Subject: Swerve wheel module for competition robots

We supply drive parts to builders of competition robots, who fit them into their own chassis. They ask for a swerve drive wheel module: a driven wheel that also steers, one at each corner. We expect to buy 1,000 a year, at no more than 600 euros each without motors.

The robot weighs up to 70 kg. A bad landing puts all of it, 690 N, on one wheel. A sideways shove is held by two wheels, 380 N each. We want at least 4.5 m/s, 200 N of push per wheel in short bursts, and endless steering at 200 rpm or more. The robot must know where each wheel points at switch-on. A slightly faster version may follow, without new large parts.

The chassis is aluminium tube, 50.8 mm high and 25.4 mm wide, its underside 44.45 mm over the floor. Both tubes stop 108 mm short of the corner, and the module closes the gap. Each has three vertical holes for #10-32 screws on its centre line, 114.3, 139.7 and 165.1 mm from the corner. The corner's outer faces should carry on the builders' half-inch grid of 5.1 mm holes.

Builders own the motors: 12 V, 6,000 rpm, 7.09 N m stalled, 60 mm across, 74 mm long, #10-32 holes on a 50.8 mm circle, 19.05 mm pilot, 8 mm shaft with 15 splines. Each motor gets a 40 A breaker and CAN.

Stay within a 220 mm square in plan, 200 mm over the floor and 4 kg with motors, with 30 mm of ground clearance beside the wheel. It runs indoors on carpet, among fluff, hands and collisions. Gears must be covered. A worn wheel must come out between matches with hand tools, the module staying on the frame.

# The design

**What one corner has to bear**

1. **Loads.** A landing gives 70 × 9.81 = 690 N up through the wheel. A shove of 380 N at the floor, 95.2 mm below the steering bearing, gives 36 N m. The push asks 200 N × 0.0508 m = 10.2 N m at a 101.6 mm wheel. Turning that wheel at rest takes about 172 N × 1.1 × 9.5 mm = 1.8 N m. I allow up to 7 N m for a heavily loaded wheel.

**Two turning axes and no wire between them**

2. **Both motors stay on the frame.** A drive motor on the steered fork would need slip rings. Beside a 38.1 mm wheel it would also reach 19 + 60 = 79 mm from the steering axis, and the tube ends come within 58.4 mm. So the drive passes up and over the steering axis: motor, idler, a double gear on a centre column, an intermediate shaft on the fork, then a bevel pair. The price is that steering rolls the wheel, by about half a turn for each turn of the fork, which software must take out.

3. **The motors hang shaft upward beside the tubes.** Standing on the motor plate they would reach 154 + 74 = 228 mm, over the 200 mm limit. Hanging, the lower one ends 43.5 mm over the floor.

4. **The wheel is 101.6 × 38.1 mm and rises into its own steering bearing.** It sweeps a 54.3 mm radius. A 127 mm wheel would sweep 66.3 mm and hit the tubes. A 76.2 mm wheel could not hold the 34 mm radius bevel gear inside its rim. The steering pulley is hollow underneath and clears the tread by 1.6 mm.

5. **One thin four-point bearing, 88.9 × 101.6 mm, carries the fork.** It is rated 6.6 kN. The legs push its inner ring up and its outer ring meets a 1.59 mm lip in the main plate: 690 / (π × 101.6 × 1.59) = 1.4 MPa of shear. Five screw heads keep it from dropping.

**Ratios from the given motor**

6. **Drive 5.90:1** (50/16 × 17/27 × 45/15). Free speed is 6,000 / 5.90 = 1,016 rpm, or 5.4 m/s. At 120 A the wheel gets 0.0194 × 120 × 5.90 × 0.9 = 12.4 N m, which is 243 N of push. At a lasting 40 A it is 4.1 N m.

7. **A small adapter plate carries the drive motor.** It sets the pinion's centre distance, so the large plates need not. A 17-tooth pinion with a new adapter gives 5.56:1 and 5.7 m/s.

8. **Steering 21.4:1** (50/14 gears, then a 60/10 belt). A single belt stage would need 214 teeth, 341 mm across. At 40 A it gives 15.0 N m, against 7.3 N m of drive reaction plus up to 7 N m of scrub. At 20 A it gives 7.5 N m. A ring gear in place of the belt would carry more, but adds backlash at the last stage and another greased mesh. I take the belt for now, but its load stays open: only 2.6 teeth are in mesh on the small pulley, and the pull reaches 15.0 / 0.0477 = 314 N, over its catalogue rating. A much wider belt, for which the gears above it must move up, or the ring gear must cure that before release. Fixed centres, 0.1 mm longer than the belt asks, save a tensioner.

**Covers, corner and price at 1,000 a year**

9. **Milled 7075 plates, moulded covers.** I estimate that die-cast plates pay only from about 1,500 a year, and cover moulds from 200 to 450. The main and lower plates bridge the missing corner and clamp the tubes with six screws. The main plate is 4.76 mm thick at the arms and 7.94 mm at its ribs. The motor plate has windows to save mass.

10. **The corner guard is a separate moulding** between the plates, 6.35 mm proud at the corner, with the hole grid in both faces. A broken one is replaced without opening the gears.

**Knowing and reaching the wheel**

11. **The column turns with the fork and carries a magnet** under an absolute encoder on the motor plate, so the reading is 1:1. All leads stay on fixed parts. The motors' leads run up the inboard side, are tied to the middle cover and end in keyed plugs.

12. **One leg comes off.** With the axle screw and two leg screws out, leg A comes down off its dowels, then aside and away. The wheel then slides 4.7 mm off its bevel pinion and falls free.

**How each family is made**

- Plates: milled and tumbled, the adapter in 6061, the others in 7075. Inside corners suit an end mill.
- Encoder guard: laser-cut from 3 mm 6061 sheet.
- Top cover, middle cover, corner guard: moulded PA6-GF30 with drafted walls. The guard's mould needs two slides for its outer faces and holes.
- Encoder base and cap: moulded ABS. The circuit board clamped between them is FR4.
- Spacers: turned, 6061 at the plates and on the steering shaft, 7075 in the wheel, acetal on the motor shafts.
- Hardened gears: 16MnCr5. The spur gears are hobbed and the bevels milled. The double gear is two halves pressed together, since a hob cannot run out beside its large wheel.
- The two 50-tooth spur gears: 7075, hobbed and hard anodised.
- Shafts and column: turned, then milled. The intermediate shaft is 42CrMo4, the others 7075.
- Pulley, fork legs, wheel: 6061. The pulley has only every second tooth, so that an end mill passes between them. Leg B is milled in one with its shield and pinion cover.
- Bought: motors, bearings, HTD 5M belt, tread strip, magnet, shim, dowels, inserts, plugs, ties, screws.

**Order of assembly**

1. Main bearing and its keeper screws into the main plate.
2. Pulley with dowels, flanged bearing, intermediate shaft and gear; then bevel pinion, shim and leg B.
3. Steering shaft, with the belt looped over both pulleys as its lower bearing enters its seat.
4. Double gear, column, magnet, idler, plate spacers, middle cover.
5. Motor plate with its pressed spacers, then both motors from below.
6. Wheel, leg A, axle screw.
7. Encoder, guard, plugs and ties, top cover.
8. Corner guard, lower plate and frame screws, with the tubes between the plates.

**Check against the brief**

- Plan, 220 mm square: met, 199 mm on the longer side, from motor to bumper.
- Height, 200 mm: met, 172.7 mm over the guard's screw heads.
- Ground clearance, 30 mm: met, 35 mm under the frame screws' heads and fork leg B's shield.
- Mass, 4 kg: the budget is 3.15 kg, but the pieces add up to an estimated 3.5 kg. To be weighed.
- Speed, 4.5 m/s: met, 5.4 m/s unloaded and 5.4 × (1 − 0.0194 × 40 / 7.09) = 4.8 m/s at a lasting 40 A.
- Push, 200 N: missed on an evenly loaded wheel, met only with extra weight on it. The drive gives 243 N up to a quarter of full speed and 81 N lasting, but an evenly loaded wheel grips only about 172 × 1.1 = 189 N. The tread must grip at over 200 / 172 = 1.16, so a softer strip has to prove that on carpet before release; it may wear faster. The model's wheel still has the present strip.
- Steering, 200 rpm, endless: met, 280 rpm unloaded and, by the same sum, 249 rpm at 40 A.
- Direction at switch-on: met by the absolute encoder.
- Landing, 690 N: the main bearing, rated 6.6 kN, and its lip, at 1.4 of some 330 MPa, hold it at rest. The axle, legs and wheel bearings must still be worked out for this and for the shove. The impact is to be tested.
- Shove, 380 N: to be tested. Its 19.3 N m about the axle puts about 900 N on each wheel bearing, 21.5 mm apart, besides the weight.
- Collisions: the bumper's strength isn't shown; its 2 mm skins are to be worked out and tested.
- Tubes and motor faces: met, hole for hole. Supply: met at a lasting 40 A; the controllers' 70 A for one second must be checked against the breaker's trip curve.
- Hole grid: met over five columns and three rows on each face; missed on the bumper and the guard's free ends, which have no holes. They need more columns, unless the buyer agrees to five.
- Faster version: met by a new pinion and adapter.
- Covered gears: met for the gear deck; missed for the wheel's bevel pair, which stays open below. Nothing is sealed against fluff. Fork leg B carries a 2 mm shield over the bevel gear's face and a cover outside the pinion, to keep fingers out of the mesh: a bare leg would leave the gear's teeth open on both sides of it, and the pinion 40.3 − 38.1 = 2.2 mm proud of its outer face. The shield stays outside the rim, 21.5 − 19.6 = 1.9 mm from the gear's teeth and clear of the wheel's way out. It ends 35 mm over the floor like the frame screws' heads, so the gear's lowest teeth, down to 50.8 − 34 = 16.8 mm, stay open. A lower shield with a brush edge must close them; it would hang under the 30 mm, so the buyer has to be asked.
- Wheel change: met by layout, with the fork turned so that the axle screw's head faces inboard. The screw needs about 76 mm of free room there, beyond its head. Its thread lock, and the leg screws', can't cure between matches and must give way to nylon patches.
- Volume, 1,000 a year: it sets the processes above.
- Price, 600 euros: not costed; quotes for all pieces must settle it before release. Moulded covers, milled plates without dies, the laser-cut guard and the belt without a tensioner serve it.
- Weak spots: the belt is overloaded and a wearing part, and the steering has little torque to spare when full drive and heavy scrub coincide. A softer strip raises that scrub to 7 × 1.16 / 1.1 = 7.4 N m, and the sum to 14.7 of the 15.0 N m, so steering under full drive is to be tested with it.

design.py (build123d, millimetres) builds the pieces and their assembly, and ends with product, the parts list, where each made piece names the folder of its shop programs. Part 1 of 3:

FILE: design.py
"""Corner swerve module with inverted motors, moulded covers and a corner guard."""
import math

from build123d import *

INCH = 25.4
CUT = Mode.SUBTRACT
BREAK = 0.4  # lead-in on seats and shaft ends
END_PLAY = 0.25  # of the upright shafts and the double gear
WHEEL_PLAY, PINION_PLAY = 0.05, 0.1  # end play where it moves the bevel mesh


def polar(r, angle, about=(0, 0)):
    return about[0] + r * math.cos(math.radians(angle)), about[1] + r * math.sin(math.radians(angle))


def heading(a, b):
    return math.degrees(math.atan2(b[1] - a[1], b[0] - a[0]))


def journal(bearing):
    """The radius of a shaft that is pressed into a bearing: k6, and a little more where the belt pulls."""
    return (bearing[0] + (0.008 if bearing == R188 else 0.006)) / 2


def sliding(bearing):
    """The radius of a shaft that floats in a bearing, g6."""
    return bearing[0] / 2 - 0.005


def housing(bearing):
    """The diameter of the seat that a bearing is pressed into, N7."""
    return bearing[1] - 0.012


def slip(bearing):
    """The diameter of the seat that a bearing slides into, G7; the load on its outer ring stands still."""
    return bearing[1] + 0.015


def twin(p):
    """The same place beside the other arm."""
    return -p[1], -p[0]


CORNER_PLANE = Plane((0, 0, 0), z_dir=(1, 1, 0))  # between the two arms


def diagonal(u, v):
    """u toward the frame corner, v across it."""
    return (u + v) / math.sqrt(2), (v - u) / math.sqrt(2)


def between(motor, from_column, from_motor, side):
    """A gear shaft's place, from its two centre distances."""
    far = math.hypot(*motor)
    swing = math.degrees(math.acos((far ** 2 + from_column ** 2 - from_motor ** 2) / (2 * far * from_column)))
    return polar(from_column, heading((0, 0), motor) + side * swing)


# Unified threads: major diameter, pitch
NO3, NO8, NO10, NO12 = (2.51, 0.529), (4.17, 0.794), (4.83, 0.794), (5.49, 1.058)
QUARTER, AXLE_THREAD = (6.35, 1.27), (7.94, 1.411)
CLEAR3, CLEAR8, CLEAR10, CLEAR_QUARTER = 2.8, 4.5, 5.2, 6.8
COUNTERBORE10, COUNTERBORE_QUARTER = 8.7, 10.5
SPARE_HOLE = 5.1
FLAT_HEAD = 1 / math.tan(math.radians(82 / 2))  # depth for each mm of radius
DOWEL_D, DOWEL_L, DOWEL_IN, DOWEL_TIGHT, DOWEL_PLAY = 3, 10, 5.6, 0.02, 0.03  # pressed so far into the pulley
INSERT_D, INSERT_L = 6.4, INCH / 4

# Bearings: bore, outside, width, over the inner ring, inside the outer ring
MAIN_BEARING = (3.5 * INCH, 4 * INCH, INCH / 4, 93.4, 97.2)  # KA035XP0
B6802 = (15, 24, 5, 17.9, 21.8)
B688 = (8, 16, 5, 10.6, 14.2)
R188 = (INCH / 4, INCH / 2, 4.76, 8.4, 11)
FR6 = (10.25, 0.875 * INCH, 7.14, 13.6, 19.4)
FR6_FLANGE_D, FR6_FLANGE_T = 24.6, 1.57
R6 = (0.375 * INCH, 0.875 * INCH, 7.14, 13.2, 19.4)
R8 = (INCH / 2, 1.125 * INCH, 7.94, 17.2, 24.8)
SHIM = (8, 14, 0.5)

# Frame joint: takes 2 x 1 in box tube on edge
FRAME, TUBE_W, TUBE_H = 2.625 * INCH, INCH, 2 * INCH
TUBE_FACE, ROW, GRID = FRAME - TUBE_W, FRAME - TUBE_W / 2, INCH / 2
ARM_END, ARM_END_R, CORNER_R = 4.125 * INCH, 12.5, 14
ROW_HOLES = [(ROW - k * GRID, -ROW) for k in range(13)]
FRAME_SCREWS = [f(ROW_HOLES[k]) for f in (tuple, twin) for k in (8, 10, 12)]
SPARE_HOLES = [ROW_HOLES[0], *(f(ROW_HOLES[k]) for f in (tuple, twin) for k in (1, 2, 3, 9, 11))]

# Heights over the floor
WHEEL_D, WHEEL_W = 4 * INCH, 1.5 * INCH
AXLE_Z = WHEEL_D / 2
PLATE_T, ARM_T, MAIN_T = INCH / 4, 4.76, 7.94
TUBE_Z, LOWER_T = 1.75 * INCH, 7
LOWER_Z = TUBE_Z - LOWER_T
MAIN_TOP = TUBE_Z + TUBE_H + ARM_T
MAIN_Z = MAIN_TOP - MAIN_T
PLATE_GAP = 1.875 * INCH
DECK_Z = MAIN_TOP + PLATE_GAP  # underside of the motor plate
DECK_TOP = DECK_Z + PLATE_T
MOTOR_SPACER_L, ADAPTER_SPACER_L, GUARD_SPACER_L = 1.125 * INCH, 23.8, 13.5
STEER_FACE_Z = DECK_Z - MOTOR_SPACER_L
DRIVE_FACE_Z = DECK_Z - ADAPTER_SPACER_L - PLATE_T
GUARD_T = 3
TOP_COVER_H = GUARD_SPACER_L + GUARD_T

MODULE, PRESSURE, BACKLASH, FACE = 1.25, 20, 0.1, 9.5
DRIVE_TEETH, STEER_TEETH, BIG_TEETH, LOWER_TEETH, MID_TEETH = 16, 14, 50, 27, 17
PINION_FACE = 11
HEX, HEX_SHAFT, HEX_CORNERS, HEX_HUB_D = 0.375 * INCH, 9.44, 10.7, 13.4  # 3/8 in hexagon with turned corners
BIG_HUB_L, BIG_WEB = 2.8, (9.5, 26.5, 5)  # windows: from and to this radius, spokes this wide
LOWER_GEAR_Z, STEER_GEAR_Z, TOP_GEAR_Z = 111, 122.3, 135


def centres(a, b):
    return MODULE * (a + b) / 2


# Belt: HTD 5M on fixed centres, 0.1 further apart than its length asks, which is its pretension
BELT_PITCH, BELT_W, BELT_TEETH, BELT_CENTRES = 5, 15, 64, 58.4
BELT_LAND, BELT_BACK, BELT_TOOTH_R, GROOVE_R, GROOVE_DEPTH, GROOVE_TIP_R = 0.57, 1.17, 1.45, 1.55, 2.16, 0.45
SMALL_PULLEY, LARGE_PULLEY, PULLEY_FACE, PULLEY_FACE_Z = 10, 60, 17, 101.3
BELT_Z = PULLEY_FACE_Z + (PULLEY_FACE - BELT_W) / 2
FLANGE_LAND, FLANGE_FLARE = 1.2, (0.8, 0.25)  # each flange is flat so far past the teeth, and then flares away from the belt
SMALL_R, LARGE_R = (n * BELT_PITCH / math.tau - BELT_LAND for n in (SMALL_PULLEY, LARGE_PULLEY))
SMALL_LAND, LARGE_LAND = SMALL_R + FLANGE_LAND, LARGE_R + FLANGE_LAND

# Bevel pair: 20 degree stub teeth with a long pinion addendum and full round roots, surface-milled since the shop has no bevel generator
BEVEL_MODULE, BEVEL_PINION, BEVEL_GEAR, BEVEL_FACE = 1.5, 15, 45, 9
BEVEL_ADDENDUM, BEVEL_SHIFT, BEVEL_BACKLASH = 0.8, 0.3, 0.15  # each tooth is thinned by the backlash
BEVEL_FORM = {BEVEL_PINION: 0.65, BEVEL_GEAR: 1.4}  # how far under the pitch cone the flank runs into the root
BEVEL_CONE = BEVEL_MODULE * math.hypot(BEVEL_PINION, BEVEL_GEAR) / 2
BEVEL_TOE = 1 - BEVEL_FACE / BEVEL_CONE

# Places of the shafts
NOSE_R, END_R, MOTOR_OUT = 41.55, 1.25 * INCH, 92.3
END_AT = (-MOTOR_OUT, END_R - NOSE_R)
INBOARD = sum((END_AT[0], -END_AT[1])) / math.sqrt(2) - END_R
STEER_AT = twin(END_AT)
IDLER_AT = between(END_AT, centres(BIG_TEETH, BIG_TEETH), centres(STEER_TEETH, BIG_TEETH), -1)
DRIVE_WAY = 215  # from the idler
DRIVE_AT = polar(centres(DRIVE_TEETH, BIG_TEETH), DRIVE_WAY, IDLER_AT)
SHAFT_AT = between(STEER_AT, BELT_CENTRES, centres(STEER_TEETH, BIG_TEETH), 1)
MID_X = centres(LOWER_TEETH, MID_TEETH)
FORK_TURN = -45  # the axle points at the frame corner

# Motor face: #10-32 holes every 30 degrees on a 2 in circle, 3/4 in pilot, 8 mm shaft with 15 splines
MOTOR_D, MOTOR_L, MOTOR_CAP_H, MOTOR_CAP_W, MOTOR_CAP_TURN = 60, 74, 8.5, 43, 40
MOTOR_BULGE_R, MOTOR_BULGE, MOTOR_BAY, TERMINAL = 31.7, (135, 192), 5.7, (8, 2.4, 12)
MOTOR_REAR = (3.5, 14)  # the rear plate's thickness, and how far off centre it ends beside the bulge
MOTOR_CIRCLE, MOTOR_THREAD_L, PILOT_D, PILOT_H = 2 * INCH, 7.2, 0.75 * INCH, 2
SPLINE_D, SPLINE_ROOT, SPLINES, SPLINE_PLAY, SHAFT_L, SHAFT_SHOULDER = 8, 7, 15, 0.06, 1.25 * INCH, 2.5
LONG_SLEEVE, SHORT_SLEEVE, SLEEVE_D = 14.3, 4, 11
STEER_TURN = -30
ADAPTER_POSTS = [polar(MOTOR_CIRCLE / 2, a, END_AT) for a in (120, 180, 240, 300)]
MOTOR_POSTS = [twin(p) for p in ADAPTER_POSTS]
ADAPTER_SCREWS = [polar(MOTOR_CIRCLE / 2, a, DRIVE_AT) for a in (0, 90, 270)]
ADAPTER_R, ADAPTER_SOCKET = 31.3, (8.12, 0.8)  # the adapter's sockets take the ends of its spacers
MOTOR_SPACER_D, MOTOR_SPACER_BORE, SPACER_SEAT_D, SPACER_SEAT_L = 8.02, 5, 8, 2  # pressed into the motor plate

# Plates
SIDE_POST, INBOARD_POST = (-58, -34.3), -82.8
PLATE_POSTS = [SIDE_POST, twin(SIDE_POST), diagonal(INBOARD_POST, -2), diagonal(INBOARD_POST, 11)]
PLATE_SPACER_D, SPIGOT_D, SPIGOT_L = 9.5, 7, 1.2
SPIGOT_ROOM = 0.1  # more in the motor plate, which the column's bearing centres and the spigots only clock
KEEPER_SCREWS = [ROW_HOLES[4], twin(ROW_HOLES[4]), *(polar(math.hypot(*ROW_HOLES[4]), a) for a in (70, 135, 200))]
MOTOR_ROOM = [(polar(0.9, DRIVE_WAY, DRIVE_AT), 32.5), (STEER_AT, 31.9)]  # the motors rise through the main plate, the drive motor with its adapter
MAIN_LIP_D, MAIN_RING_R, LOBE_R, RIB_W, INSIDE_R = 98.6, 54.5, 4.4, 8, 3.2
WHEEL_ROOM_R, FLANGE_T, SCALLOP_D, SCALLOP_RIB, HEAD_SEAT = 55.6, 2, 8, 3.2, 2.3
TAPER_SCALLOP = (5.6, -12)  # depth at the last rib, and where it runs out
END_SCALLOP = 2.6  # how much further the last pocket reaches
DECK_COUNTERBORE, MOTOR_COUNTERBORE, ADAPTER_COUNTERBORE = INCH / 8, 2.6, 1
KEEPER_U, KEEPER_W = -56, 5  # the rib that the encoder cable is tied to
DECK_WINDOWS = [  # corners as (u, v)
    *([(u, side * v) for u, v in points] for side in (-1, 1) for points in ([(37, 2), (21, 2), (12, 15), (24, 28), (33, 17)], [(21, 31), (7, 17), (-10, 62)])),
    [(-2, -26), (-15, -58), (-46, -41), (-42, -26), (-17, -15)], [(-2, 26), (-15, 58), (-39, 43), (-35, 26), (-17, 15)],
    [(-23, -59), (-28, -73), (-45, -69), (-58, -58), (-53, -43)], [(-23, 59), (-28, 73), (-44, 69), (-55, 57), (-47, 44)],
    [(-85, -10), (-67, -25), (-63, -46), (-68, -59), (-85, -57)], [(-85, 18), (-61, 28), (-56, 45), (-66, 59), (-85, 57)],
    [(-29, -KEEPER_W / 2), (-75, -KEEPER_W / 2), (-75, -12), (-65, -20), (-42, -20), (-29, -15)], [(-26, KEEPER_W / 2), (-75, KEEPER_W / 2), (-75, 17), (-60, 23), (-38, 20), (-26, 14)]]

# Covers: glass-filled nylon, which bears the gears' grease
WALL, RIB_T, COVER_GAP = 1.8, 1.3, 0.3  # the middle cover hangs clear of the main plate, and leans on the spacers when pressed
DRAFT, DEEP_DRAFT, SHUT_DRAFT = 1, 0.6, 3  # on walls, in deep pockets, and where the mould's halves shut on each other
ROOT_R = 1  # in the inside corners of mouldings, and half of it at ribs
BEVEL_RIM, RIM_BLEND = 10.1, 8
COVER_POST_D, COVER_POST_IN, GUSSET_R = 12.7, 1, (9, 12)  # two posts prop the roof, and locate it in the holes over the bearings
SKIRT_R, SKIRT_H, SKIRT_BLEND, NOTCH_X, NOTCH_V = 53.7, 21, 7, -89, 56.5
COVER_SCREW = (-MOTOR_OUT, -32)
COVER_SCREWS = [COVER_SCREW, twin(COVER_SCREW)]
COVER_COUNTERBORE, COVER_SEAT = 9.5, 3.5
INSERT_BOSS_D, INSERT_BOSS_H, INSERT_HOLE_L = 12.8, 12, 10.2
PEG_D, PEG_HOLE, PEG_INSET, PEG_ALONG = 3, (3.5, 3), 1.2, 24  # the middle cover's foot is pegged into the main plate
SKIRT_WAY = heading((0, 0), END_AT) + math.degrees(math.acos((SKIRT_R - END_R) / math.hypot(*END_AT)))  # the way that its side wall faces
PEG = polar(PEG_ALONG, SKIRT_WAY - 90, polar(SKIRT_R - PEG_INSET, SKIRT_WAY))
PEGS = [PEG, twin(PEG)]
COVER_LEDGES, LEDGE_W = [(-56, -9), (18, 56)], 4  # along v: ledges stiffen the inboard wall's upper edge
CORNER_GUARD_T, CORNER_GUARD_END, BUMPER_T, BUMPER_FROM, BUMPER_R, CORNER_GUARD_BLEND = 9.5, -39.2, INCH / 4, 35.5, 13, 25
SKIN, CELL_W, CELL_R, LIP_FROM, LIP_GROOVE_FROM = 2, 5.1, 1.4, 37.2, 42  # the guard is two skins with ribs between
BEARING_SCREW_ROOM = (22, 3.4, 7)  # in the inner skin: long, deep, high
GRID_FIRST, GRID_COLUMNS, GRID_ROWS = -0.875 * INCH, 5, 3
CORNER_SCREW, CORNER_BOSS_D, CORNER_BOSS_H, CORNER_COUNTERBORE = (-30, -ROW), 11.4, 9.5, (9.8, 3)  # near the guard's free ends
CORNER_SCREWS = [CORNER_SCREW, twin(CORNER_SCREW)]

# Leads and their plugs, in (u, v)
POWER_PLUG, CAN_PLUG, ENCODER_PLUG = (10.2, 21, 26), (8.3, 6.9, 14), (8.3, 9.9, 14)  # the power plug has the XT90's sizes
POWER_LEAD_D, CAN_LEAD_D, POWER_PITCH, CAN_PITCH = 4.4, 2.6, 11, 3
# Each motor's four leads are tied to a strip between two slots in the middle cover's foot. Places there: out from the wall, and along it toward the drive motor
TIE_W, TIE_T, TIE_Z, TIE_V, TIE_STRIP, TIE_SLOT = 2.5, 1, MAIN_TOP + 4.5, (-16, 29), (-3.5, 7.5), (2.5, 6.3)
TIE_U = INBOARD - (DECK_Z - TIE_Z) * math.tan(math.radians(DRAFT))
TIED_POWER, TIED_CAN = [(2.4, -2.25), (2.4, 2.25)], [(1.4, 7), (3.6, 5.6)]
POWER_PLUG_AT, CAN_PLUG_AT, POWER_PLUG_Z, CAN_PLUG_Z, LEAD_BEND_Z = (5.5, 0), (4.5, 15), TIE_Z + 18.5, TIE_Z + 21, 78
ENCODER_CABLE_D, ENCODER_CABLE_V, ENCODER_BEND, CABLE_NOTCH_H = 3.4, 4.5, 15, 9.5

# Encoder, in (u, v)
GUARD_SCREWS = [(-2.4, -17.2), (-2.4, 17.2), (15, 0)]
GUARD_R, GUARD_TIP_R, GUARD_RIM, GUARD_BAR, GUARD_SPACER_D = 21, 4.2, 3.8, 4, 6.4
HOUSING_U, HOUSING_W, HOUSING_H, HOUSING_WALL = (-28, 11.3), 27.4, 12, 1.4
BOARD_Z, BOARD_T, BOARD_PLAY = 3.3, 1.6, 0.25
BASE_SCREWS, CAP_SCREW, LAMP_AT = [(-22, -8), (-12.5, 8.7)], (-15, 0), (-9, -9.5)
SOCKET_W, SOCKET_H = 12.5, 4.8
MAGNET_D, MAGNET_L = INCH / 4, INCH / 2

# Base pulley, column and fork
PULLEY_WEB_Z, PULLEY_FLOOR_Z, PULLEY_BOSS_Z, COLUMN_SEAT_Z = 103.2, 107, 110.2, 111.2
PULLEY_POCKET_R, PULLEY_UNDER_R, WHEEL_ROOM = 42.3, 41, (-24.3, 20.6)  # the wheel shifts off its pinion to come out
MID_BEARING_Z = 103.3
COLUMN_FOOT, COLUMN_FLAT, COLUMN_PLAY, COLLAR_D, COLLAR_Z, COLUMN_TOP = 3, 5.5, 0.04, 17.8, 138, DECK_TOP + 0.3
NECK_D, TOP_RIM_D, STUB_D, STUB_L, STUB_BORE, STUB_TIGHT = 29, 55, 22, 11, 17, 0.04
LEG_IN, LEG_OUT, LEG_W, LEG_EAR, LEG_TIP_R, LEG_TRIM_R = 21.5, 1.5 * INCH, 68, 6, 9, 47.3
LEG_H = MAIN_Z - AXLE_Z
LEG_SCREW, LEG_A_DOWEL, LEG_B_DOWEL = ((LEG_IN + LEG_OUT) / 2, 21.5), (-34.6, 15.2), (25.5, 29.5)
LEG_A_GRIP, LEG_B_GRIP, LEG_A_NOTCH = 15.4, 6.3, (24, 15)
NOTCH_W, FOOT_Z, LEG_HUB_X, LEG_HUB_R = 29, 23, 18, 24
AXLE_D, SHOULDER_D, AXLE_L, AXLE_HEAD = 0.375 * INCH, 9.45, 2.5 * INCH, (14.3, INCH / 4)  # ASME B18.3 shoulder screw
AXLE_LEAD = 0.6

# Wheel, along its axle
RIM_R, RIM_IN_R, WEB = 45, 40, (-3.3, -0.5)
GRIP_PLACES, GRIP_GROOVE = (-16, -4, 0, 4, 16), (2, 0.5)  # the tight tread's backing sinks into them, which keeps it from walking sideways
HUB_ENDS, HUB_D, HUB_BORE, GEAR_PILOT_D, GEAR_SEAT, GEAR_SEAT_R = (-13, 16), 29, 19, 34, 8.4, 26
BEVEL_SCREW_R, SPOKES, SPOKE_W, WHEEL_WINDOW = 20.5, 6, 8, (28, 39)
TREAD_BASE_R, TREAD_SEAT_R, TREAD_SEAM = 47.8, 47.2, 0.4
TREAD_ROWS, TREAD_LANES, KNOB_FOOT_D, KNOB_TIP_D = 40, 9, 5.8, 2.8  # every second lane is half a row on
TREAD_SCREWS = [(angle, x) for angle in (-13.5, 13.5) for x in (-10, 10)]


# ---------------------------------------------------------------- sketches and features that several pieces share

def wrap(*circles):
    """The outline round circles (x, y, r), given anticlockwise."""
    ways = [heading(a, b) - math.degrees(math.acos((a[2] - b[2]) / math.dist(a[:2], b[:2]))) for a, b in zip(circles, circles[1:] + circles[:1])]
    with BuildSketch() as outline:
        with BuildLine():
            for k, c in enumerate(circles):
                start, end, after = ways[k - 1], ways[k - 1] + (ways[k] - ways[k - 1]) % 360, circles[(k + 1) % len(circles)]
                if c[2]:
                    ThreePointArc(*(polar(c[2], a, c) for a in (start, (start + end) / 2, end)))
                Line(polar(c[2], end, c), polar(after[2], end, after))
        make_face()
    return outline.sketch


def corners(sketch):
    """The vertices at which an outline turns sharply."""
    found, ends = [], [(tuple(edge.position_at(t)), edge.tangent_at(t)) for edge in sketch.edges() for t in (0, 1)]
    for vertex in sketch.vertices():
        ways = [way for at, way in ends if math.dist(at, (vertex.X, vertex.Y, vertex.Z)) < 1e-4]
        if len(ways) == 2 and abs(ways[0].dot(ways[1])) < 0.9999:
            found.append(vertex)
    return found


def near(sketch, *points):
    return [sketch.vertices().sort_by_distance((*p, 0))[0] for p in points]


def broken(points):
    """A turned profile (r, z); a third number chamfers that corner."""
    out = []
    for k, p in enumerate(points):
        sides = (points[k - 1], points[(k + 1) % len(points)])
        out += [polar(p[2], heading(p, q), p) for q in sides] if len(p) > 2 else [p]
    return out


def half(points, plane=Plane.XZ):
    with BuildSketch(plane) as section:
        Polygon(*broken(points), align=None)
    return section.sketch


def flat(sketch, z):
    return Plane.XY.offset(z) * sketch


def rods(places, d, z0, z1, mode=Mode.ADD):
    with Locations(*((p[0], p[1], (z0 + z1) / 2) for p in places)):
        Cylinder(d / 2, abs(z1 - z0), mode=mode)


def holes(places, d, z0, z1):
    rods(places, d, z0, z1, CUT)


def seats(places, d, mouth, floor, lead=BREAK):
    """Round seats with a lead-in at the mouth."""
    holes(places, d, mouth, floor)
    way = math.copysign(1, floor - mouth)
    with Locations(*(Location((p[0], p[1], mouth + way * lead / 2), (0 if way > 0 else 180, 0, 0)) for p in places)):
        Cone(d / 2 + lead, d / 2, lead, mode=CUT)


def hexagon(flats, corner=0):
    with BuildSketch() as section:
        RegularPolygon(flats / 2, 6, major_radius=False)
        if corner:
            fillet(section.vertices(), corner)
    return section.sketch


def hex_flats(z0, z1):
    """Mills the six flats on a turned shaft."""
    with BuildSketch(Plane.XY.offset(z0)) as waste:
        Circle(HEX_CORNERS)
        add(hexagon(HEX_SHAFT), mode=CUT)
    extrude(waste.sketch, amount=z1 - z0, mode=CUT)


def windows(inner, outer, count, spoke, radius):
    with BuildSketch() as openings:
        Circle(outer)
        Circle(inner, mode=CUT)
        with PolarLocations(outer / 2, count):
            Rectangle(outer + 2, spoke, mode=CUT)
        fillet(openings.vertices(), radius)
    return openings.sketch


def half_tooth(teeth, module, r, shift=0, backlash=BACKLASH):
    """Half the angle of an involute tooth at radius r, in degrees."""
    pitch_r, angle = module * teeth / 2, math.radians(PRESSURE)
    at = math.acos(min(pitch_r * math.cos(angle) / r, 1))
    thick = module * (math.pi / 2 + 2 * shift * math.tan(angle)) - backlash
    return math.degrees(thick / (2 * pitch_r) + math.tan(angle) - angle - math.tan(at) + at)


def tip_r(teeth):
    return MODULE * (teeth / 2 + 1)


def spur(teeth):
    """An involute gear's outline, with a tooth on +X."""
    pitch_r, step = MODULE * teeth / 2, 360 / teeth
    root, foot, tip = pitch_r - 1.25 * MODULE, pitch_r - MODULE, tip_r(teeth)
    start = max(foot, pitch_r * math.cos(math.radians(PRESSURE)))
    on = lambda r, side: polar(r, side * half_tooth(teeth, MODULE, r))
    with BuildLine() as tooth:
        for side in (-1, 1):
            ThreePointArc(on(start, side), on((start + tip) / 2, side), on(tip, side))
            if start > foot:
                Line(on(foot, side), on(start, side))
        ThreePointArc(on(tip, -1), (tip, 0), on(tip, 1))
        ThreePointArc(on(foot, 1), polar(root, step / 2), polar(foot, step - half_tooth(teeth, MODULE, foot)))
    return Face(Wire([edge.rotate(Axis.Z, k * step) for k in range(teeth) for edge in tooth.edges()]))


def cut_teeth(teeth, z0, z1):
    waste = Face(Wire.make_circle(tip_r(teeth) + 1), [spur(teeth).outer_wire()])
    extrude(flat(waste, z0), amount=z1 - z0, dir=(0, 0, 1), mode=CUT)


def meshed(turn, teeth, at, mate_teeth, mate_at):
    """How far a gear is turned to mesh with one that is turned by turn."""
    line = heading(at, mate_at)
    return line + 180 + 180 / mate_teeth - (turn - line) * teeth / mate_teeth


def spline_points(play=0):
    """The motor's 8 mm, 15-tooth spline."""
    step = 360 / SPLINES
    return [polar(d / 2 + play, step * (k + share)) for k in range(SPLINES) for d, share in ((SPLINE_ROOT, -0.35), (SPLINE_D, -0.15), (SPLINE_D, 0.15), (SPLINE_ROOT, 0.35))]


def bevel_point(teeth, mate, height, across=0):
    """A point on a bevel gear's back cone, so far over the pitch cone. The apex is the origin, the gear lies below it."""
    cone = math.atan2(teeth, mate)
    return Vector(BEVEL_CONE * math.sin(cone) + height * math.cos(cone), across, height * math.sin(cone) - BEVEL_CONE * math.cos(cone))


def bevel_side(teeth, mate, shift):
    """The involute of one side of the gap on +X, at the heel: from the root's round to over the tip."""
    virtual = teeth * math.hypot(teeth, mate) / mate
    pitch_r = BEVEL_MODULE * virtual / 2
    form, over = pitch_r - BEVEL_FORM[teeth], pitch_r + (BEVEL_ADDENDUM + shift + 0.1) * BEVEL_MODULE
    radii = [form + (over - form) * (k / 5) ** 1.5 for k in range(6)]
    flank = [polar(r, 180 / virtual - half_tooth(virtual, BEVEL_MODULE, r, shift, BEVEL_BACKLASH)) for r in radii]
    return Edge.make_spline([bevel_point(teeth, mate, x - pitch_r, y) for x, y in flank])


def bevel_root(side):
    return Edge.make_tangent_arc(side @ 0, -(side % 0), side.mirror(Plane.XZ) @ 0)


def bevel_gap(teeth, mate, shift):
    left, out = bevel_side(teeth, mate, shift), bevel_point(teeth, mate, 1) - bevel_point(teeth, mate, 0)
    right = left.mirror(Plane.XZ)
    with BuildLine() as section:
        add([left, bevel_root(left), right])
        Polyline(left @ 1, left @ 1 + out, right @ 1 + out, right @ 1)
    with BuildPart() as gap:
        loft([Face(section.wire()).scale(size, about=(0, 0, 0)) for size in (BEVEL_TOE - 0.06, 1.06)], ruled=True)
    return gap.part


def deck_outline(nose=NOSE_R, inset=0):
    """The rounded triangle of the motor plate and the covers."""
    return wrap((0, 0, nose - inset), (*STEER_AT, END_R - inset), (*END_AT, END_R - inset))


def arm_outline():
    with BuildSketch() as arms:
        arm = [(-ARM_END, -TUBE_FACE), (-ARM_END, -FRAME)]
        Polygon(*arm, (FRAME, -FRAME), *map(twin, arm[::-1]), (TUBE_FACE, -TUBE_FACE), align=None)
        fillet(near(arms, *arm, *map(twin, arm)), ARM_END_R)
        fillet(near(arms, (FRAME, -FRAME)), CORNER_R)
    return arms.sketch


def guard_outline(grow=0):
    """The encoder guard's teardrop, in (u, v)."""
    (u, v), tip = GUARD_SCREWS[1], GUARD_SCREWS[2]
    with BuildSketch() as outline:
        add(wrap((u, -v, GUARD_R - v + grow), (*tip, GUARD_TIP_R + grow), (u, v, GUARD_R - v + grow)))
        with BuildLine():
            back = CenterArc((u, 0), GUARD_R + grow, 90, 180)
            Line(back @ 0, back @ 1)
        make_face()
    return outline.sketch


# ---------------------------------------------------------------- plates

def main_outline():
    reach = -INBOARD * math.sqrt(2)
    with BuildSketch() as outline:
        side = [(-MOTOR_OUT, reach - MOTOR_OUT), (-MOTOR_OUT, -ROW)]
        Polygon(*side, (TUBE_FACE, -TUBE_FACE), *map(twin, side[::-1]), align=None)
        add(arm_outline())
        for at, room in MOTOR_ROOM:
            with Locations(at):
                Circle(room, mode=CUT)
        fillet(corners(outline), 2)
    return outline.sketch


def row_lobes(r):
    """Round the two holes of each arm that lie against the bearing."""
    return [wrap(*((*side(p), r) for p in ROW_HOLES[3:5])) for side in (tuple, twin)]


def main_ribs():
    # What stays at full thickness under the main plate
    bosses = [(p, PLATE_SPACER_D / 2 + 1) for p in PLATE_POSTS[:2]] + [(IDLER_AT, B688[1] / 2 + 3), (SHAFT_AT, R188[1] / 2 + 4)]
    with BuildSketch() as ribs:
        Circle(MAIN_RING_R)
        with Locations(*KEEPER_SCREWS[2:]):
            Circle(LOBE_R)
        add(row_lobes(LOBE_R))
        for at, r in bosses:
            add(wrap((0, 0, r), (*at, r)))
        add(wrap((0, 0, RIB_W), (*PLATE_POSTS[3], RIB_W / 2 + 2), (*PLATE_POSTS[2], RIB_W / 2 + 2)))
        fillet(corners(ribs), INSIDE_R)
    return ribs.sketch


FOOT_SEATS = [(IDLER_AT, B688, BREAK), (SHAFT_AT, R188, 0.8)]  # the long lead-in draws the belt tight


def make_main_plate():
    step = MAIN_T - ARM_T
    with BuildPart() as plate:
        extrude(main_ribs(), amount=step)
        extrude(flat(main_outline(), step), amount=ARM_T)
        extrude(main_outline(), amount=MAIN_T, mode=Mode.INTERSECT)
        seats([(0, 0)], housing(MAIN_BEARING), 0, MAIN_BEARING[2], 0.3)
        holes([(0, 0)], MAIN_LIP_D, 0, MAIN_T)
        for at, bearing, lead in FOOT_SEATS:
            seats([at], slip(bearing), MAIN_T, MAIN_T - bearing[2], lead)
            holes([at], bearing[4] - 1, 0, MAIN_T)
        seats(PEGS, PEG_HOLE[0], MAIN_T, MAIN_T - PEG_HOLE[1])
        seats(PLATE_POSTS, SPIGOT_D, MAIN_T, MAIN_T - SPIGOT_L - 0.2, 0.3)
        holes(FRAME_SCREWS + KEEPER_SCREWS + PLATE_POSTS, NO10[0], 0, MAIN_T)
        holes(SPARE_HOLES, SPARE_HOLE, 0, MAIN_T)
    return plate.part


def lower_outline():
    with BuildSketch() as outline:
        add(arm_outline())
        Polygon((0, -TUBE_FACE), (TUBE_FACE, -TUBE_FACE), (TUBE_FACE, 0), align=None)
        Circle(WHEEL_ROOM_R, mode=CUT)
        fillet(corners(outline), 12)
    return outline.sketch


def scallops():
    """Pockets under the lower plate's outer edges, between the ribs at the screws."""
    ribs, (depth, run_out) = [p[0] for p in FRAME_SCREWS[:3]], TAPER_SCALLOP
    start = ribs[0] + SCALLOP_RIB / 2
    with BuildSketch() as pockets:
        for rib, more in zip(ribs, (0, END_SCALLOP)):
            with Locations((rib - SCALLOP_RIB / 2, SCALLOP_D - FRAME)):
                RectangleRounded(2 * GRID - SCALLOP_RIB + more, 3 * SCALLOP_D, SCALLOP_D, align=Align.MAX)
        add(wrap((start + 4, depth - FRAME - 4, 4), (start + 4, -FRAME - 12, 4), (run_out, -FRAME - 12, 4), (run_out, -FRAME - 4.5, 4)))
        mirror(about=CORNER_PLANE)
    return pockets.sketch


def make_lower_plate():
    with BuildPart() as plate:
        extrude(lower_outline(), amount=LOWER_T)
        extrude(scallops(), amount=LOWER_T - FLANGE_T, dir=(0, 0, 1), mode=CUT)
        holes(FRAME_SCREWS, CLEAR10, 0, LOWER_T)
        holes(FRAME_SCREWS, COUNTERBORE10, 0, HEAD_SEAT)
        holes(CORNER_SCREWS, CLEAR10, 0, LOWER_T)
        holes(CORNER_SCREWS, CORNER_COUNTERBORE[0], 0, CORNER_COUNTERBORE[1])
    return plate.part


def deck_windows():
    with BuildSketch() as openings:
        for points in DECK_WINDOWS:
            Polygon(*(diagonal(*p) for p in points), align=None)
        fillet(openings.vertices(), INSIDE_R)
    return openings.sketch


DECK_SCREWS = PLATE_POSTS + MOTOR_POSTS + ADAPTER_POSTS
DECK_COUNTERBORES = [(PLATE_POSTS, DECK_COUNTERBORE), (MOTOR_POSTS, MOTOR_COUNTERBORE), (ADAPTER_POSTS, ADAPTER_COUNTERBORE)]
DECK_SEATS = [((0, 0), B6802, housing(B6802)), (IDLER_AT, B688, slip(B688)), (SHAFT_AT, B688, slip(B688))]


def make_motor_plate():
    with BuildPart() as plate:
        extrude(deck_outline(), amount=PLATE_T)
        extrude(deck_windows(), amount=PLATE_T, mode=CUT)
        for at, bearing, d in DECK_SEATS:
            seats([at], d, 0, bearing[2])
            holes([at], bearing[4] - 1, 0, PLATE_T)
        holes([DRIVE_AT, STEER_AT], PILOT_D, 0, PLATE_T)
        holes(DECK_SCREWS + COVER_SCREWS, CLEAR10, 0, PLATE_T)
        for places, depth in DECK_COUNTERBORES:
            holes(places, COUNTERBORE10, PLATE_T - depth, PLATE_T)
        seats(PLATE_POSTS, SPIGOT_D + SPIGOT_ROOM, 0, SPIGOT_L + 0.2, 0.3)
        seats(MOTOR_POSTS + ADAPTER_POSTS, SPACER_SEAT_D, 0, SPACER_SEAT_L, 0.3)
        holes([diagonal(*p) for p in GUARD_SCREWS], NO8[0], 0, PLATE_T)
        holes([diagonal(*p) for p in (*BASE_SCREWS, CAP_SCREW)], NO3[0], 0, PLATE_T)
    return plate.part


def off_drive(points):
    return [(x - DRIVE_AT[0], y - DRIVE_AT[1]) for x, y in points]


def make_adapter_plate():
    """Moves the drive motor out to mesh its 16-tooth pinion."""
    with BuildPart() as plate:
        rods([(0, 0)], 2 * ADAPTER_R, 0, PLATE_T)
        seats([(0, 0)], PILOT_D + 0.05, 0, PLATE_T)
        seats(off_drive(ADAPTER_POSTS), ADAPTER_SOCKET[0], PLATE_T, PLATE_T - ADAPTER_SOCKET[1], 0.3)
        holes(off_drive(ADAPTER_POSTS), NO10[0], 0, PLATE_T)
        holes(off_drive(ADAPTER_SCREWS), CLEAR10, 0, PLATE_T)
    return plate.part


def guard_windows():
    (u, v), tip = GUARD_SCREWS[1], GUARD_SCREWS[2][0] - GUARD_TIP_R
    with BuildSketch() as openings:
        with Locations((u, 0)):
            Circle(GUARD_R - GUARD_RIM)
            Rectangle(GUARD_BAR, 2 * GUARD_R, mode=CUT)
            Rectangle(GUARD_R, 2 * GUARD_R, align=(Align.MIN, Align.CENTER), mode=CUT)
        fillet(corners(openings), GUARD_BAR)
        Polygon((u + GUARD_BAR / 2, GUARD_BAR / 2 - v), (tip, -GUARD_TIP_R), (tip, GUARD_TIP_R), (u + GUARD_BAR / 2, v - GUARD_BAR / 2), align=None)
        fillet(corners(openings), 1.6)
    return openings.sketch


def make_encoder_guard():
    with BuildPart() as guard:
        extrude(guard_outline(), amount=GUARD_T)
        extrude(guard_windows(), amount=GUARD_T, mode=CUT)
        holes(GUARD_SCREWS, CLEAR8, 0, GUARD_T)
    return guard.part


# ---------------------------------------------------------------- covers

def lean(height, angle=DRAFT):
    return height * math.tan(math.radians(angle))


def edges_at(body, z):
    return [edge for edge in body.edges() if all(abs((edge @ t).Z - z) < 1e-3 for t in (0, 0.5, 1))]


def drafted(sketch, z0, z1, angle=DRAFT, radius=0):
    """A sketch at z0, drawn to z1; it narrows on the way, and its far edges take the radius."""
    with BuildPart() as solid:
        extrude(flat(sketch, z0), amount=abs(z1 - z0), dir=(0, 0, math.copysign(1, z1 - z0)), taper=angle)
        if radius:
            fillet(edges_at(solid, z1), radius)
    return solid.part


def cones(places, d, z0, z1, angle=DRAFT, mode=Mode.ADD):
    """Bosses or cored holes, d across at z0 and narrowing toward z1."""
    with Locations(*(Location((p[0], p[1], (z0 + z1) / 2), (0 if z1 > z0 else 180, 0, 0)) for p in places)):
        Cone(d / 2, d / 2 - lean(abs(z1 - z0), angle), abs(z1 - z0), mode=mode)


def rectangle(u, v, radius=0):
    """From u[0] to u[1], and from v[0] to v[1]."""
    with BuildSketch() as outline:
        with Locations((sum(u) / 2, sum(v) / 2)):
            Rectangle(abs(u[1] - u[0]), abs(v[1] - v[0]))
        if radius:
            fillet(outline.vertices(), radius)
    return outline.sketch


def boss_ties(width, z0, z1):
    """The ribs from the cover screws' bosses to the side walls."""
    x, y = COVER_SCREW
    tie = drafted(rectangle((x - width / 2, x + width / 2), (y, -NOSE_R - WALL)), z0, z1, DEEP_DRAFT)
    return [tie, tie.mirror(CORNER_PLANE)]


def dome(inset):
    """The top cover's body: upright, then blended into a 45 degree rim."""
    height, slope = TOP_COVER_H - inset, BEVEL_RIM - inset * (2 - math.sqrt(2))
    with BuildPart() as body:
        extrude(deck_outline(inset=inset), amount=height, taper=DRAFT)
        chamfer(body.edges().group_by(Axis.Z)[-1], slope)
        fillet(body.edges().group_by(Axis.Z)[2], RIM_BLEND - inset)
    return body.part


def cable_notch():
    """The encoder cable's way out"""
    half_w = ENCODER_CABLE_D / 2 + 1.2
    return drafted(Rot(0, 0, FORK_TURN) * rectangle((INBOARD - 7, INBOARD + 9), (ENCODER_CABLE_V - half_w, ENCODER_CABLE_V + half_w)), 0, CABLE_NOTCH_H, SHUT_DRAFT)


def cover_post():
    roof, r = TOP_COVER_H - WALL, COVER_POST_D / 2
    grow = lean(roof + COVER_POST_IN, DEEP_DRAFT)
    with BuildPart() as post:
        loft([flat(rectangle((-reach, reach), (-thick / 2, thick / 2)), z) for reach, thick, z in zip(GUSSET_R, (RIB_T - 2 * grow, RIB_T), (COVER_GAP, roof))], ruled=True)
        add(post.part, rotation=(0, 0, 90))
        revolve(half([(0, -COVER_POST_IN), (r, -COVER_POST_IN, BREAK), (r + grow, roof), (0, roof)]), Axis.Z)
        cones([(0, 0)], COVER_POST_D - 2 * (RIB_T - 2 * grow), -COVER_POST_IN, roof, DEEP_DRAFT, CUT)
    return post.part


def make_top_cover():
    roof = TOP_COVER_H - WALL
    with BuildPart() as room:
        add(dome(WALL))
        fillet(edges_at(room, roof), ROOT_R)
        cones(COVER_SCREWS, COVER_COUNTERBORE + 2 * RIB_T, TOP_COVER_H, 0, mode=CUT)
        on_boss = lambda p: p.Z > 1 and any(abs(math.dist((p.X, p.Y), at) + lean(TOP_COVER_H - p.Z) - COVER_COUNTERBORE / 2 - RIB_T) < 0.01 for at in COVER_SCREWS)
        fillet([e for e in room.edges() if all(on_boss(e @ t) for t in (0, 0.5, 1))], ROOT_R / 2)
        add(boss_ties(RIB_T + 0.3, TOP_COVER_H, 0), mode=CUT)
    with BuildPart() as cover:
        add(dome(0))
        add(room.part, mode=CUT)
        with Locations(IDLER_AT, SHAFT_AT):
            add(cover_post())
        fillet([e for e in edges_at(cover, roof) if any(math.dist(tuple(e @ 0.5)[:2], at) < GUSSET_R[1] + 1 for at in (IDLER_AT, SHAFT_AT))], ROOT_R / 2)
        cones(COVER_SCREWS, COVER_COUNTERBORE, TOP_COVER_H, COVER_SEAT, mode=CUT)
        on_mouth = lambda p: p.Z > COVER_SEAT + 1 and any(abs(math.dist((p.X, p.Y), at) + lean(TOP_COVER_H - p.Z) - COVER_COUNTERBORE / 2) < 0.01 for at in COVER_SCREWS)
        fillet([e for e in cover.edges() if all(on_mouth(e @ t) for t in (0, 0.5, 1))], 0.6)
        cones(COVER_SCREWS, CLEAR10 + 0.4, 0, COVER_SEAT, mode=CUT)
        add(drafted(Rot(0, 0, FORK_TURN) * guard_outline(0.4), roof, TOP_COVER_H), mode=CUT)
        add(cable_notch(), mode=CUT)
    return cover.part


def skirt(inset):
    """The middle cover's body: wide round the pulley, leaning in to the motor plate."""
    slope = (SKIRT_R - NOSE_R) / (PLATE_GAP - SKIRT_H)
    low, high = SKIRT_H - SKIRT_BLEND, SKIRT_H + SKIRT_BLEND
    nose = lambda z: SKIRT_R - slope * (max(z - low, 0) ** 2 / (4 * SKIRT_BLEND) if z < high else z - SKIRT_H)
    level = lambda z: flat(deck_outline(nose(z), inset - lean(PLATE_GAP - z)), z)
    with BuildPart() as body:
        loft([level(COVER_GAP), level(low)], ruled=True)
        loft([level(z) for z in (low, SKIRT_H, high)])
        loft([level(high), level(PLATE_GAP)], ruled=True)
    return body.part


def foot_notches():
    """What is open to the middle cover's foot: the notches over the motors, and the slots for the cable ties."""
    notches = []
    for side, under in ((tuple, DRIVE_FACE_Z + PLATE_T), (twin, STEER_FACE_Z)):
        top = under + 0.2 - MAIN_TOP
        x, v = NOTCH_X + lean(top, SHUT_DRAFT) / 2, NOTCH_V - lean(top, SHUT_DRAFT)
        corners_at = [(x, -SKIRT_R), (x, END_AT[1]), diagonal(INBOARD + 10, -v), diagonal(INBOARD - 10, -v), diagonal(INBOARD - 10, -2 * v), (x - 20, -SKIRT_R)]
        with BuildSketch() as plan:
            Polygon(*map(side, corners_at if side is tuple else corners_at[::-1]), align=None)
        notches.append(drafted(plan.sketch, 0, top, SHUT_DRAFT))
    wide, high = TIE_SLOT
    for v in TIE_V:
        for edge, way in zip(TIE_STRIP, (-1, 1)):
            along = (v - edge + way * lean(high, SHUT_DRAFT), v - edge - way * (wide + lean(high, SHUT_DRAFT)))
            notches.append(drafted(Rot(0, 0, FORK_TURN) * rectangle((TIE_U - 2, TIE_U + WALL + 2), along), 0, high, SHUT_DRAFT))
    return notches


def make_middle_cover():
    boss_foot = PLATE_GAP - INSERT_BOSS_H
    with BuildPart() as room:
        add(skirt(WALL))
        cones(COVER_SCREWS, INSERT_BOSS_D, PLATE_GAP, boss_foot, mode=CUT)
        add(boss_ties(RIB_T + 0.3, PLATE_GAP, boss_foot), mode=CUT)
        cones(PEGS, PEG_D + 2 * lean(PLATE_GAP, DEEP_DRAFT), PLATE_GAP, 0, DEEP_DRAFT, CUT)  # each peg's bead runs out in the leaning wall
        for start, end in COVER_LEDGES:
            with BuildSketch(Plane((*diagonal(INBOARD + WALL, end), PLATE_GAP), x_dir=(*diagonal(1, 0), 0), z_dir=(*diagonal(0, -1), 0))):
                Polygon((-WALL, 0), (-WALL, -RIB_T - WALL - ROOT_R), (ROOT_R, -RIB_T), (LEDGE_W, -RIB_T), (LEDGE_W, 0), align=None)
            extrude(amount=end - start, mode=CUT)
    with BuildPart() as cover:
        add(skirt(0))
        add(room.part, mode=CUT)
        add(foot_notches(), mode=CUT)
        cones(COVER_SCREWS, INSERT_D, PLATE_GAP, PLATE_GAP - INSERT_HOLE_L, mode=CUT)
        with Locations(*((*p, COVER_GAP) for p in PEGS)):
            add(turned([(0, 0), (0, -PEG_HOLE[1]), (PEG_D / 2 - lean(PEG_HOLE[1]), -PEG_HOLE[1], 0.6), (PEG_D / 2 + lean(COVER_GAP, DEEP_DRAFT), 0)]))
    return cover.part


def corner_plan():
    inner, proud = FRAME - CORNER_GUARD_T, FRAME + BUMPER_T
    side = [(CORNER_GUARD_END, -inner), (CORNER_GUARD_END, -FRAME), (BUMPER_FROM, -FRAME), (BUMPER_FROM + BUMPER_T, -proud)]
    with BuildSketch() as plan:
        Polygon(*side, (proud, -proud), *map(twin, side[::-1]), (inner, -inner), align=None)
        fillet(near(plan, (proud, -proud)), BUMPER_R)
        fillet(near(plan, *side[2:], *map(twin, side[2:])), BUMPER_R / 2)
        fillet(near(plan, (inner, -inner)), CORNER_GUARD_BLEND)
    return plan.sketch


def plate_corner(grow):
    """The main plate's corner, grown all round."""
    return rectangle((-2 * FRAME, FRAME + grow), (-FRAME - grow, 2 * FRAME), CORNER_R + grow)


def corner_square(start):
    return rectangle((start, 2 * FRAME), (-2 * FRAME, -start))


def wall_cells():
    """The pockets between the skins: one round each column of holes, and one at the free end."""
    ribs = [GRID_FIRST + GRID * (k - 0.5) for k in range(GRID_COLUMNS + 1)]
    starts = [CORNER_GUARD_END + CORNER_GUARD_T - SKIN - CELL_W, *(x + RIB_T / 2 for x in ribs)]
    with BuildSketch() as cells:
        for start, rib in zip(starts, ribs):
            add(rectangle((start, rib - RIB_T / 2), (SKIN - FRAME, SKIN + CELL_W - FRAME), CELL_R))
        mirror(about=CORNER_PLANE)
    return cells.sketch


def bumper_cells():
    """The bumper is cored from below, up into its lip."""
    with BuildSketch() as cells:
        offset(corner_plan(), -SKIN)
        add(corner_square(GRID_FIRST + GRID * (GRID_COLUMNS - 0.5) + RIB_T / 2), mode=Mode.INTERSECT)
        Rectangle(4 * FRAME, RIB_T - 0.3, rotation=FORK_TURN, mode=CUT)
        fillet(corners(cells), SKIN)
    deck, top = TUBE_H - SKIN, TUBE_H + ARM_T - SKIN
    with BuildPart() as pockets:
        add(drafted(cells.sketch, 0, top, DEEP_DRAFT, ROOT_R / 2))
        add(drafted(plate_corner(COVER_GAP + WALL), top, deck - SKIN), mode=CUT)
        lip_end = drafted(rectangle((0, LIP_GROOVE_FROM), (-2 * FRAME, -ROW)), top, deck - SKIN)
        add([lip_end, lip_end.mirror(CORNER_PLANE)], mode=CUT)
        add(drafted(cells.sketch, 0, deck, DEEP_DRAFT, ROOT_R))
    return pockets.part


def grid_pins(length):
    """The holes of the wall on the -Y side."""
    with BuildPart() as pins:
        with BuildSketch(Plane.XZ.offset(FRAME)):
            with Locations((GRID_FIRST + GRID * (GRID_COLUMNS - 1) / 2, TUBE_H / 2)):
                with GridLocations(GRID, GRID, GRID_COLUMNS, GRID_ROWS):
                    Circle(SPARE_HOLE / 2)
        extrude(amount=-length)
    return pins.part


def make_corner_guard():
    """Slides form the outer faces and the holes; the inner face and the ends have draft."""
    inner, far, top = FRAME - CORNER_GUARD_T, 2 * FRAME, TUBE_H + ARM_T
    long, deep, high = BEARING_SCREW_ROOM
    with BuildSketch() as behind:
        ends = [(CORNER_GUARD_END, -inner), (CORNER_GUARD_END, -far)]
        Polygon(*ends, (far, -far), *map(twin, ends[::-1]), (inner, -inner), align=None)
        fillet(near(behind, (inner, -inner)), CORNER_GUARD_BLEND)
    with BuildPart() as guard:
        extrude(corner_plan(), amount=top)
        add(drafted(behind.sketch, 0, top, DEEP_DRAFT), mode=Mode.INTERSECT)
        with BuildPart(mode=Mode.PRIVATE) as over:  # all but the lip round the main plate's corner
            extrude(flat(rectangle((-far, far), (-far, far)), TUBE_H), amount=ARM_T)
            add(drafted(corner_square(LIP_FROM), TUBE_H, top), mode=CUT)
            add(drafted(plate_corner(COVER_GAP + lean(ARM_T)), top, TUBE_H))
        add(over.part, mode=CUT)
        cones(CORNER_SCREWS, CORNER_BOSS_D, 0, CORNER_BOSS_H)
        cones(CORNER_SCREWS, INSERT_D, 0, CORNER_BOSS_H - SKIN, mode=CUT)
        add(drafted(wall_cells(), 0, (TUBE_H - SKIN) / 2, DEEP_DRAFT, ROOT_R), mode=CUT)
        add(drafted(wall_cells(), TUBE_H, (TUBE_H + SKIN) / 2, DEEP_DRAFT, ROOT_R), mode=CUT)
        add(bumper_cells(), mode=CUT)
        middle = (ROW_HOLES[3][0] + ROW_HOLES[4][0]) / 2
        screw_room = drafted(rectangle((middle - long / 2, middle + long / 2), (-inner - deep, -ROW)), TUBE_H, TUBE_H - high, SHUT_DRAFT)
        for cutter in (screw_room, grid_pins(CORNER_GUARD_T)):
            add([cutter, cutter.mirror(CORNER_PLANE)], mode=CUT)
    return guard.part


# ---------------------------------------------------------------- spacers

def sleeve_profile(bore, outside, length):
    return [(bore / 2, 0), (outside / 2, 0, 0.2), (outside / 2, length, 0.2), (bore / 2, length)]


def post_profile(length):
    """A motor's spacer goes in either way round, and its close bore guides the screw."""
    return [(MOTOR_SPACER_BORE / 2, 0, 0.3), (MOTOR_SPACER_D / 2, 0, 0.2), (MOTOR_SPACER_D / 2, length, 0.2), (MOTOR_SPACER_BORE / 2, length, 0.3)]


def turned(profile):
    with BuildPart() as piece:
        revolve(half(profile), Axis.Z)
    return piece.part


SPIGOT_R = SPIGOT_D / 2 - 0.025

PLATE_SPACER = [(CLEAR10 / 2, -SPIGOT_L), (SPIGOT_R, -SPIGOT_L, 0.2), (SPIGOT_R, 0), (PLATE_SPACER_D / 2, 0, 0.2), (PLATE_SPACER_D / 2, PLATE_GAP, 0.2),
                (SPIGOT_R, PLATE_GAP), (SPIGOT_R, PLATE_GAP + SPIGOT_L, 0.2), (CLEAR10 / 2, PLATE_GAP + SPIGOT_L)]
MOTOR_SPACER = post_profile(MOTOR_SPACER_L + SPACER_SEAT_L)
ADAPTER_SPACER = post_profile(ADAPTER_SOCKET[1] + ADAPTER_SPACER_L + SPACER_SEAT_L)
GUARD_SPACER = sleeve_profile(CLEAR8, GUARD_SPACER_D, GUARD_SPACER_L)
GEAR_SPACER_Z = STEER_GEAR_Z + FACE + BIG_HUB_L
GEAR_SPACER = sleeve_profile(9.7, INCH / 2, DECK_Z - GEAR_SPACER_Z - 0.35)
LONG_PINION_SPACER = sleeve_profile(SPLINE_D + 0.2, SLEEVE_D, LONG_SLEEVE)
SHORT_PINION_SPACER = sleeve_profile(SPLINE_D + 0.2, SLEEVE_D, SHORT_SLEEVE)
# The axle clamps leg A, the small bearing's inner ring, this sleeve and leg B. Thrust toward leg A goes through the small bearing's shoulder in the hub,
# thrust toward the bevel pinion through the large bearing's shoulder into the sleeve's collar.
SLEEVE_END, SLEEVE_HEAD = HUB_ENDS[0] + R6[2] - HUB_ENDS[1], LEG_HUB_X - HUB_ENDS[1]
WHEEL_SPACER = [(AXLE_D / 2, SLEEVE_END, 0.3), (sliding(R8), SLEEVE_END, 0.3), (sliding(R8), WHEEL_PLAY), (R8[3] / 2 - 0.6, WHEEL_PLAY), (R8[3] / 2 - 0.6, SLEEVE_HEAD, 0.2), (AXLE_D / 2, SLEEVE_HEAD, 0.3)]


def make_plate_spacer():
    return turned(PLATE_SPACER)


def make_motor_spacer():
    return turned(MOTOR_SPACER)


def make_adapter_spacer():
    return turned(ADAPTER_SPACER)


def make_guard_spacer():
    return turned(GUARD_SPACER)


def make_gear_spacer():
    return turned(GEAR_SPACER)


def make_long_pinion_spacer():
    return turned(LONG_PINION_SPACER)


def make_short_pinion_spacer():
    return turned(SHORT_PINION_SPACER)


def make_wheel_spacer():
    return turned(WHEEL_SPACER)


# ---------------------------------------------------------------- gears and shafts

HEX_PILOT_R, SPLINE_PILOT_R = 4.7, 3.5  # the holes that the broaches follow
HEX_LEAD, SPLINE_LEAD = 0.8, 0.8  # their mouths are chamfered out past the corners
HARD_CORNER = 1.5  # in the hexagons of hardened gears


def pinion_profile(teeth):
    return [(SPLINE_PILOT_R, 0, SPLINE_LEAD), (tip_r(teeth), 0, BREAK), (tip_r(teeth), PINION_FACE, BREAK), (SPLINE_PILOT_R, PINION_FACE, SPLINE_LEAD)]


def pinion(teeth):
    with BuildPart() as gear:
        revolve(half(pinion_profile(teeth)), Axis.Z)
        cut_teeth(teeth, 0, PINION_FACE)
        with BuildSketch():
            Polygon(*spline_points(SPLINE_PLAY), align=None)
        extrude(amount=PINION_FACE, mode=CUT)
    return gear.part


def make_drive_pinion():
    return pinion(DRIVE_TEETH)


def make_steering_pinion():
    return pinion(STEER_TEETH)


BIG_GEAR = [(HEX_PILOT_R, 0, HEX_LEAD + 0.1), (tip_r(BIG_TEETH), 0, BREAK), (tip_r(BIG_TEETH), FACE, BREAK), (HEX_HUB_D / 2, FACE), (HEX_HUB_D / 2, FACE + BIG_HUB_L, 0.3), (HEX_PILOT_R, FACE + BIG_HUB_L)]


def big_gear_windows():
    return windows(*BIG_WEB[:2], 5, BIG_WEB[2], INSIDE_R)


def make_spur_gear():
    """50 teeth: one is the drive's idler, one turns the steering shaft."""
    with BuildPart() as gear:
        revolve(half(BIG_GEAR), Axis.Z)
        cut_teeth(BIG_TEETH, 0, FACE)
        extrude(big_gear_windows(), amount=FACE, mode=CUT)
        extrude(hexagon(HEX), amount=FACE + BIG_HUB_L, mode=CUT)
    return gear.part


TOP_RISE, LOW_SEAT, TOP_SEAT = TOP_GEAR_Z - LOWER_GEAR_Z, COLUMN_SEAT_Z + B6802[2] - LOWER_GEAR_Z, COLLAR_Z - B6802[2] - LOWER_GEAR_Z


# The double gear is two pieces pressed together (31 N m at least, against 7.3), since a hob can't run out beside the large wheel
def double_pinion_profile(stock=0):
    seat, relief, stub = housing(B6802) / 2 - stock, B6802[4] / 2 - 0.4, (STUB_D + STUB_TIGHT) / 2 + stock
    return [(seat, 0, BREAK + stock), (tip_r(LOWER_TEETH), 0, BREAK), (tip_r(LOWER_TEETH), FACE, BREAK), (stub, FACE, 0.6 - stock), (stub, FACE + STUB_L, 0.6 + stock), (STUB_BORE / 2, FACE + STUB_L),
            (STUB_BORE / 2, LOW_SEAT + 3), (relief, LOW_SEAT + 1), (relief, LOW_SEAT), (seat, LOW_SEAT)]


def double_wheel_profile(stock=0):
    seat, bore, web = housing(B6802) / 2 - stock, STUB_D / 2 - stock, COLLAR_Z - LOWER_GEAR_Z
    return [(bore, FACE, 0.8 + stock), (NECK_D / 2, FACE, BREAK), (NECK_D / 2, TOP_RISE, 1), (tip_r(BIG_TEETH), TOP_RISE, BREAK), (tip_r(BIG_TEETH), TOP_RISE + FACE, BREAK),
            (TOP_RIM_D / 2, TOP_RISE + FACE, BREAK), (TOP_RIM_D / 2, web, 1), (seat, web, BREAK + stock), (seat, TOP_SEAT), (bore, TOP_SEAT)]


def make_double_gear_pinion():
    with BuildPart() as gear:
        revolve(half(double_pinion_profile()), Axis.Z)
        cut_teeth(LOWER_TEETH, 0, FACE)
    return gear.part


def make_double_gear_wheel():
    with BuildPart() as gear:
        revolve(half(double_wheel_profile()), Axis.Z)
        cut_teeth(BIG_TEETH, TOP_RISE, TOP_RISE + FACE)
    return gear.part


MID_GEAR_Z = MID_BEARING_Z + FR6[2]
MID_GEAR_H, GEAR_SCREW_HEAD = LOWER_GEAR_Z + FACE - MID_GEAR_Z, 11.4
MID_GEAR = [(HEX_PILOT_R, 0, HEX_LEAD), (HEX_HUB_D / 2, 0), (HEX_HUB_D / 2, MID_GEAR_H - FACE), (tip_r(MID_TEETH), MID_GEAR_H - FACE, BREAK), (tip_r(MID_TEETH), MID_GEAR_H, BREAK),
            (GEAR_SCREW_HEAD / 2, MID_GEAR_H), (HEX_PILOT_R, MID_GEAR_H - (GEAR_SCREW_HEAD / 2 - HEX_PILOT_R) * FLAT_HEAD)]


def make_intermediate_gear():
    with BuildPart() as gear:
        revolve(half(MID_GEAR), Axis.Z)
        cut_teeth(MID_TEETH, MID_GEAR_H - FACE, MID_GEAR_H)
        extrude(hexagon(HEX, HARD_CORNER), amount=MID_GEAR_H, mode=CUT)
    return gear.part


PINION_TIP = bevel_point(BEVEL_PINION, BEVEL_GEAR, (BEVEL_ADDENDUM + BEVEL_SHIFT) * BEVEL_MODULE)
PINION_BACK = bevel_point(BEVEL_PINION, BEVEL_GEAR, 0)  # the teeth end flat where the pitch cone does
PINION_TOE = PINION_BACK.Z * BEVEL_TOE
PINION_NOSE = FOOT_Z + SHIM[2] + PINION_PLAY  # from the apex; the teeth push the pinion up against the shaft's collar
PINION_HUB_D, PINION_HUB_L = 14, 7
PINION_END = PINION_HUB_L - PINION_BACK.Z
BEVEL_PINION_BLANK = [(HEX_PILOT_R, -PINION_END, HEX_LEAD), (PINION_HUB_D / 2, -PINION_END, 0.3), (PINION_HUB_D / 2, PINION_BACK.Z, 0.6), (PINION_BACK.X, PINION_BACK.Z), (PINION_TIP.X, PINION_TIP.Z),
                      (PINION_TIP.X * PINION_TOE / PINION_TIP.Z, PINION_TOE), (HEX_HUB_D / 2, PINION_TOE), (HEX_HUB_D / 2, -PINION_NOSE), (HEX_PILOT_R, -PINION_NOSE)]
GEAR_TIP = bevel_point(BEVEL_GEAR, BEVEL_PINION, (BEVEL_ADDENDUM - BEVEL_SHIFT) * BEVEL_MODULE)
GEAR_BACK = GEAR_SEAT - MID_X
GEAR_WEB = GEAR_BACK + 4.9  # the threaded web lies under the deepest root, so that the whole tooth takes the case and the threads none
BEVEL_SCREWS = [polar(BEVEL_SCREW_R, 60 * k) for k in range(6)]


def bevel_gear_profile(stock=0):
    bore = GEAR_PILOT_D / 2 - stock
    return [(bore, GEAR_BACK - stock, BREAK + 2 * stock), (GEAR_TIP.X, GEAR_BACK - stock, 1 + stock), (GEAR_TIP.X, GEAR_TIP.Z), (GEAR_TIP.X * BEVEL_TOE, GEAR_TIP.Z * BEVEL_TOE),
            (GEAR_TIP.X * BEVEL_TOE, GEAR_WEB, 0.8), (bore, GEAR_WEB)]
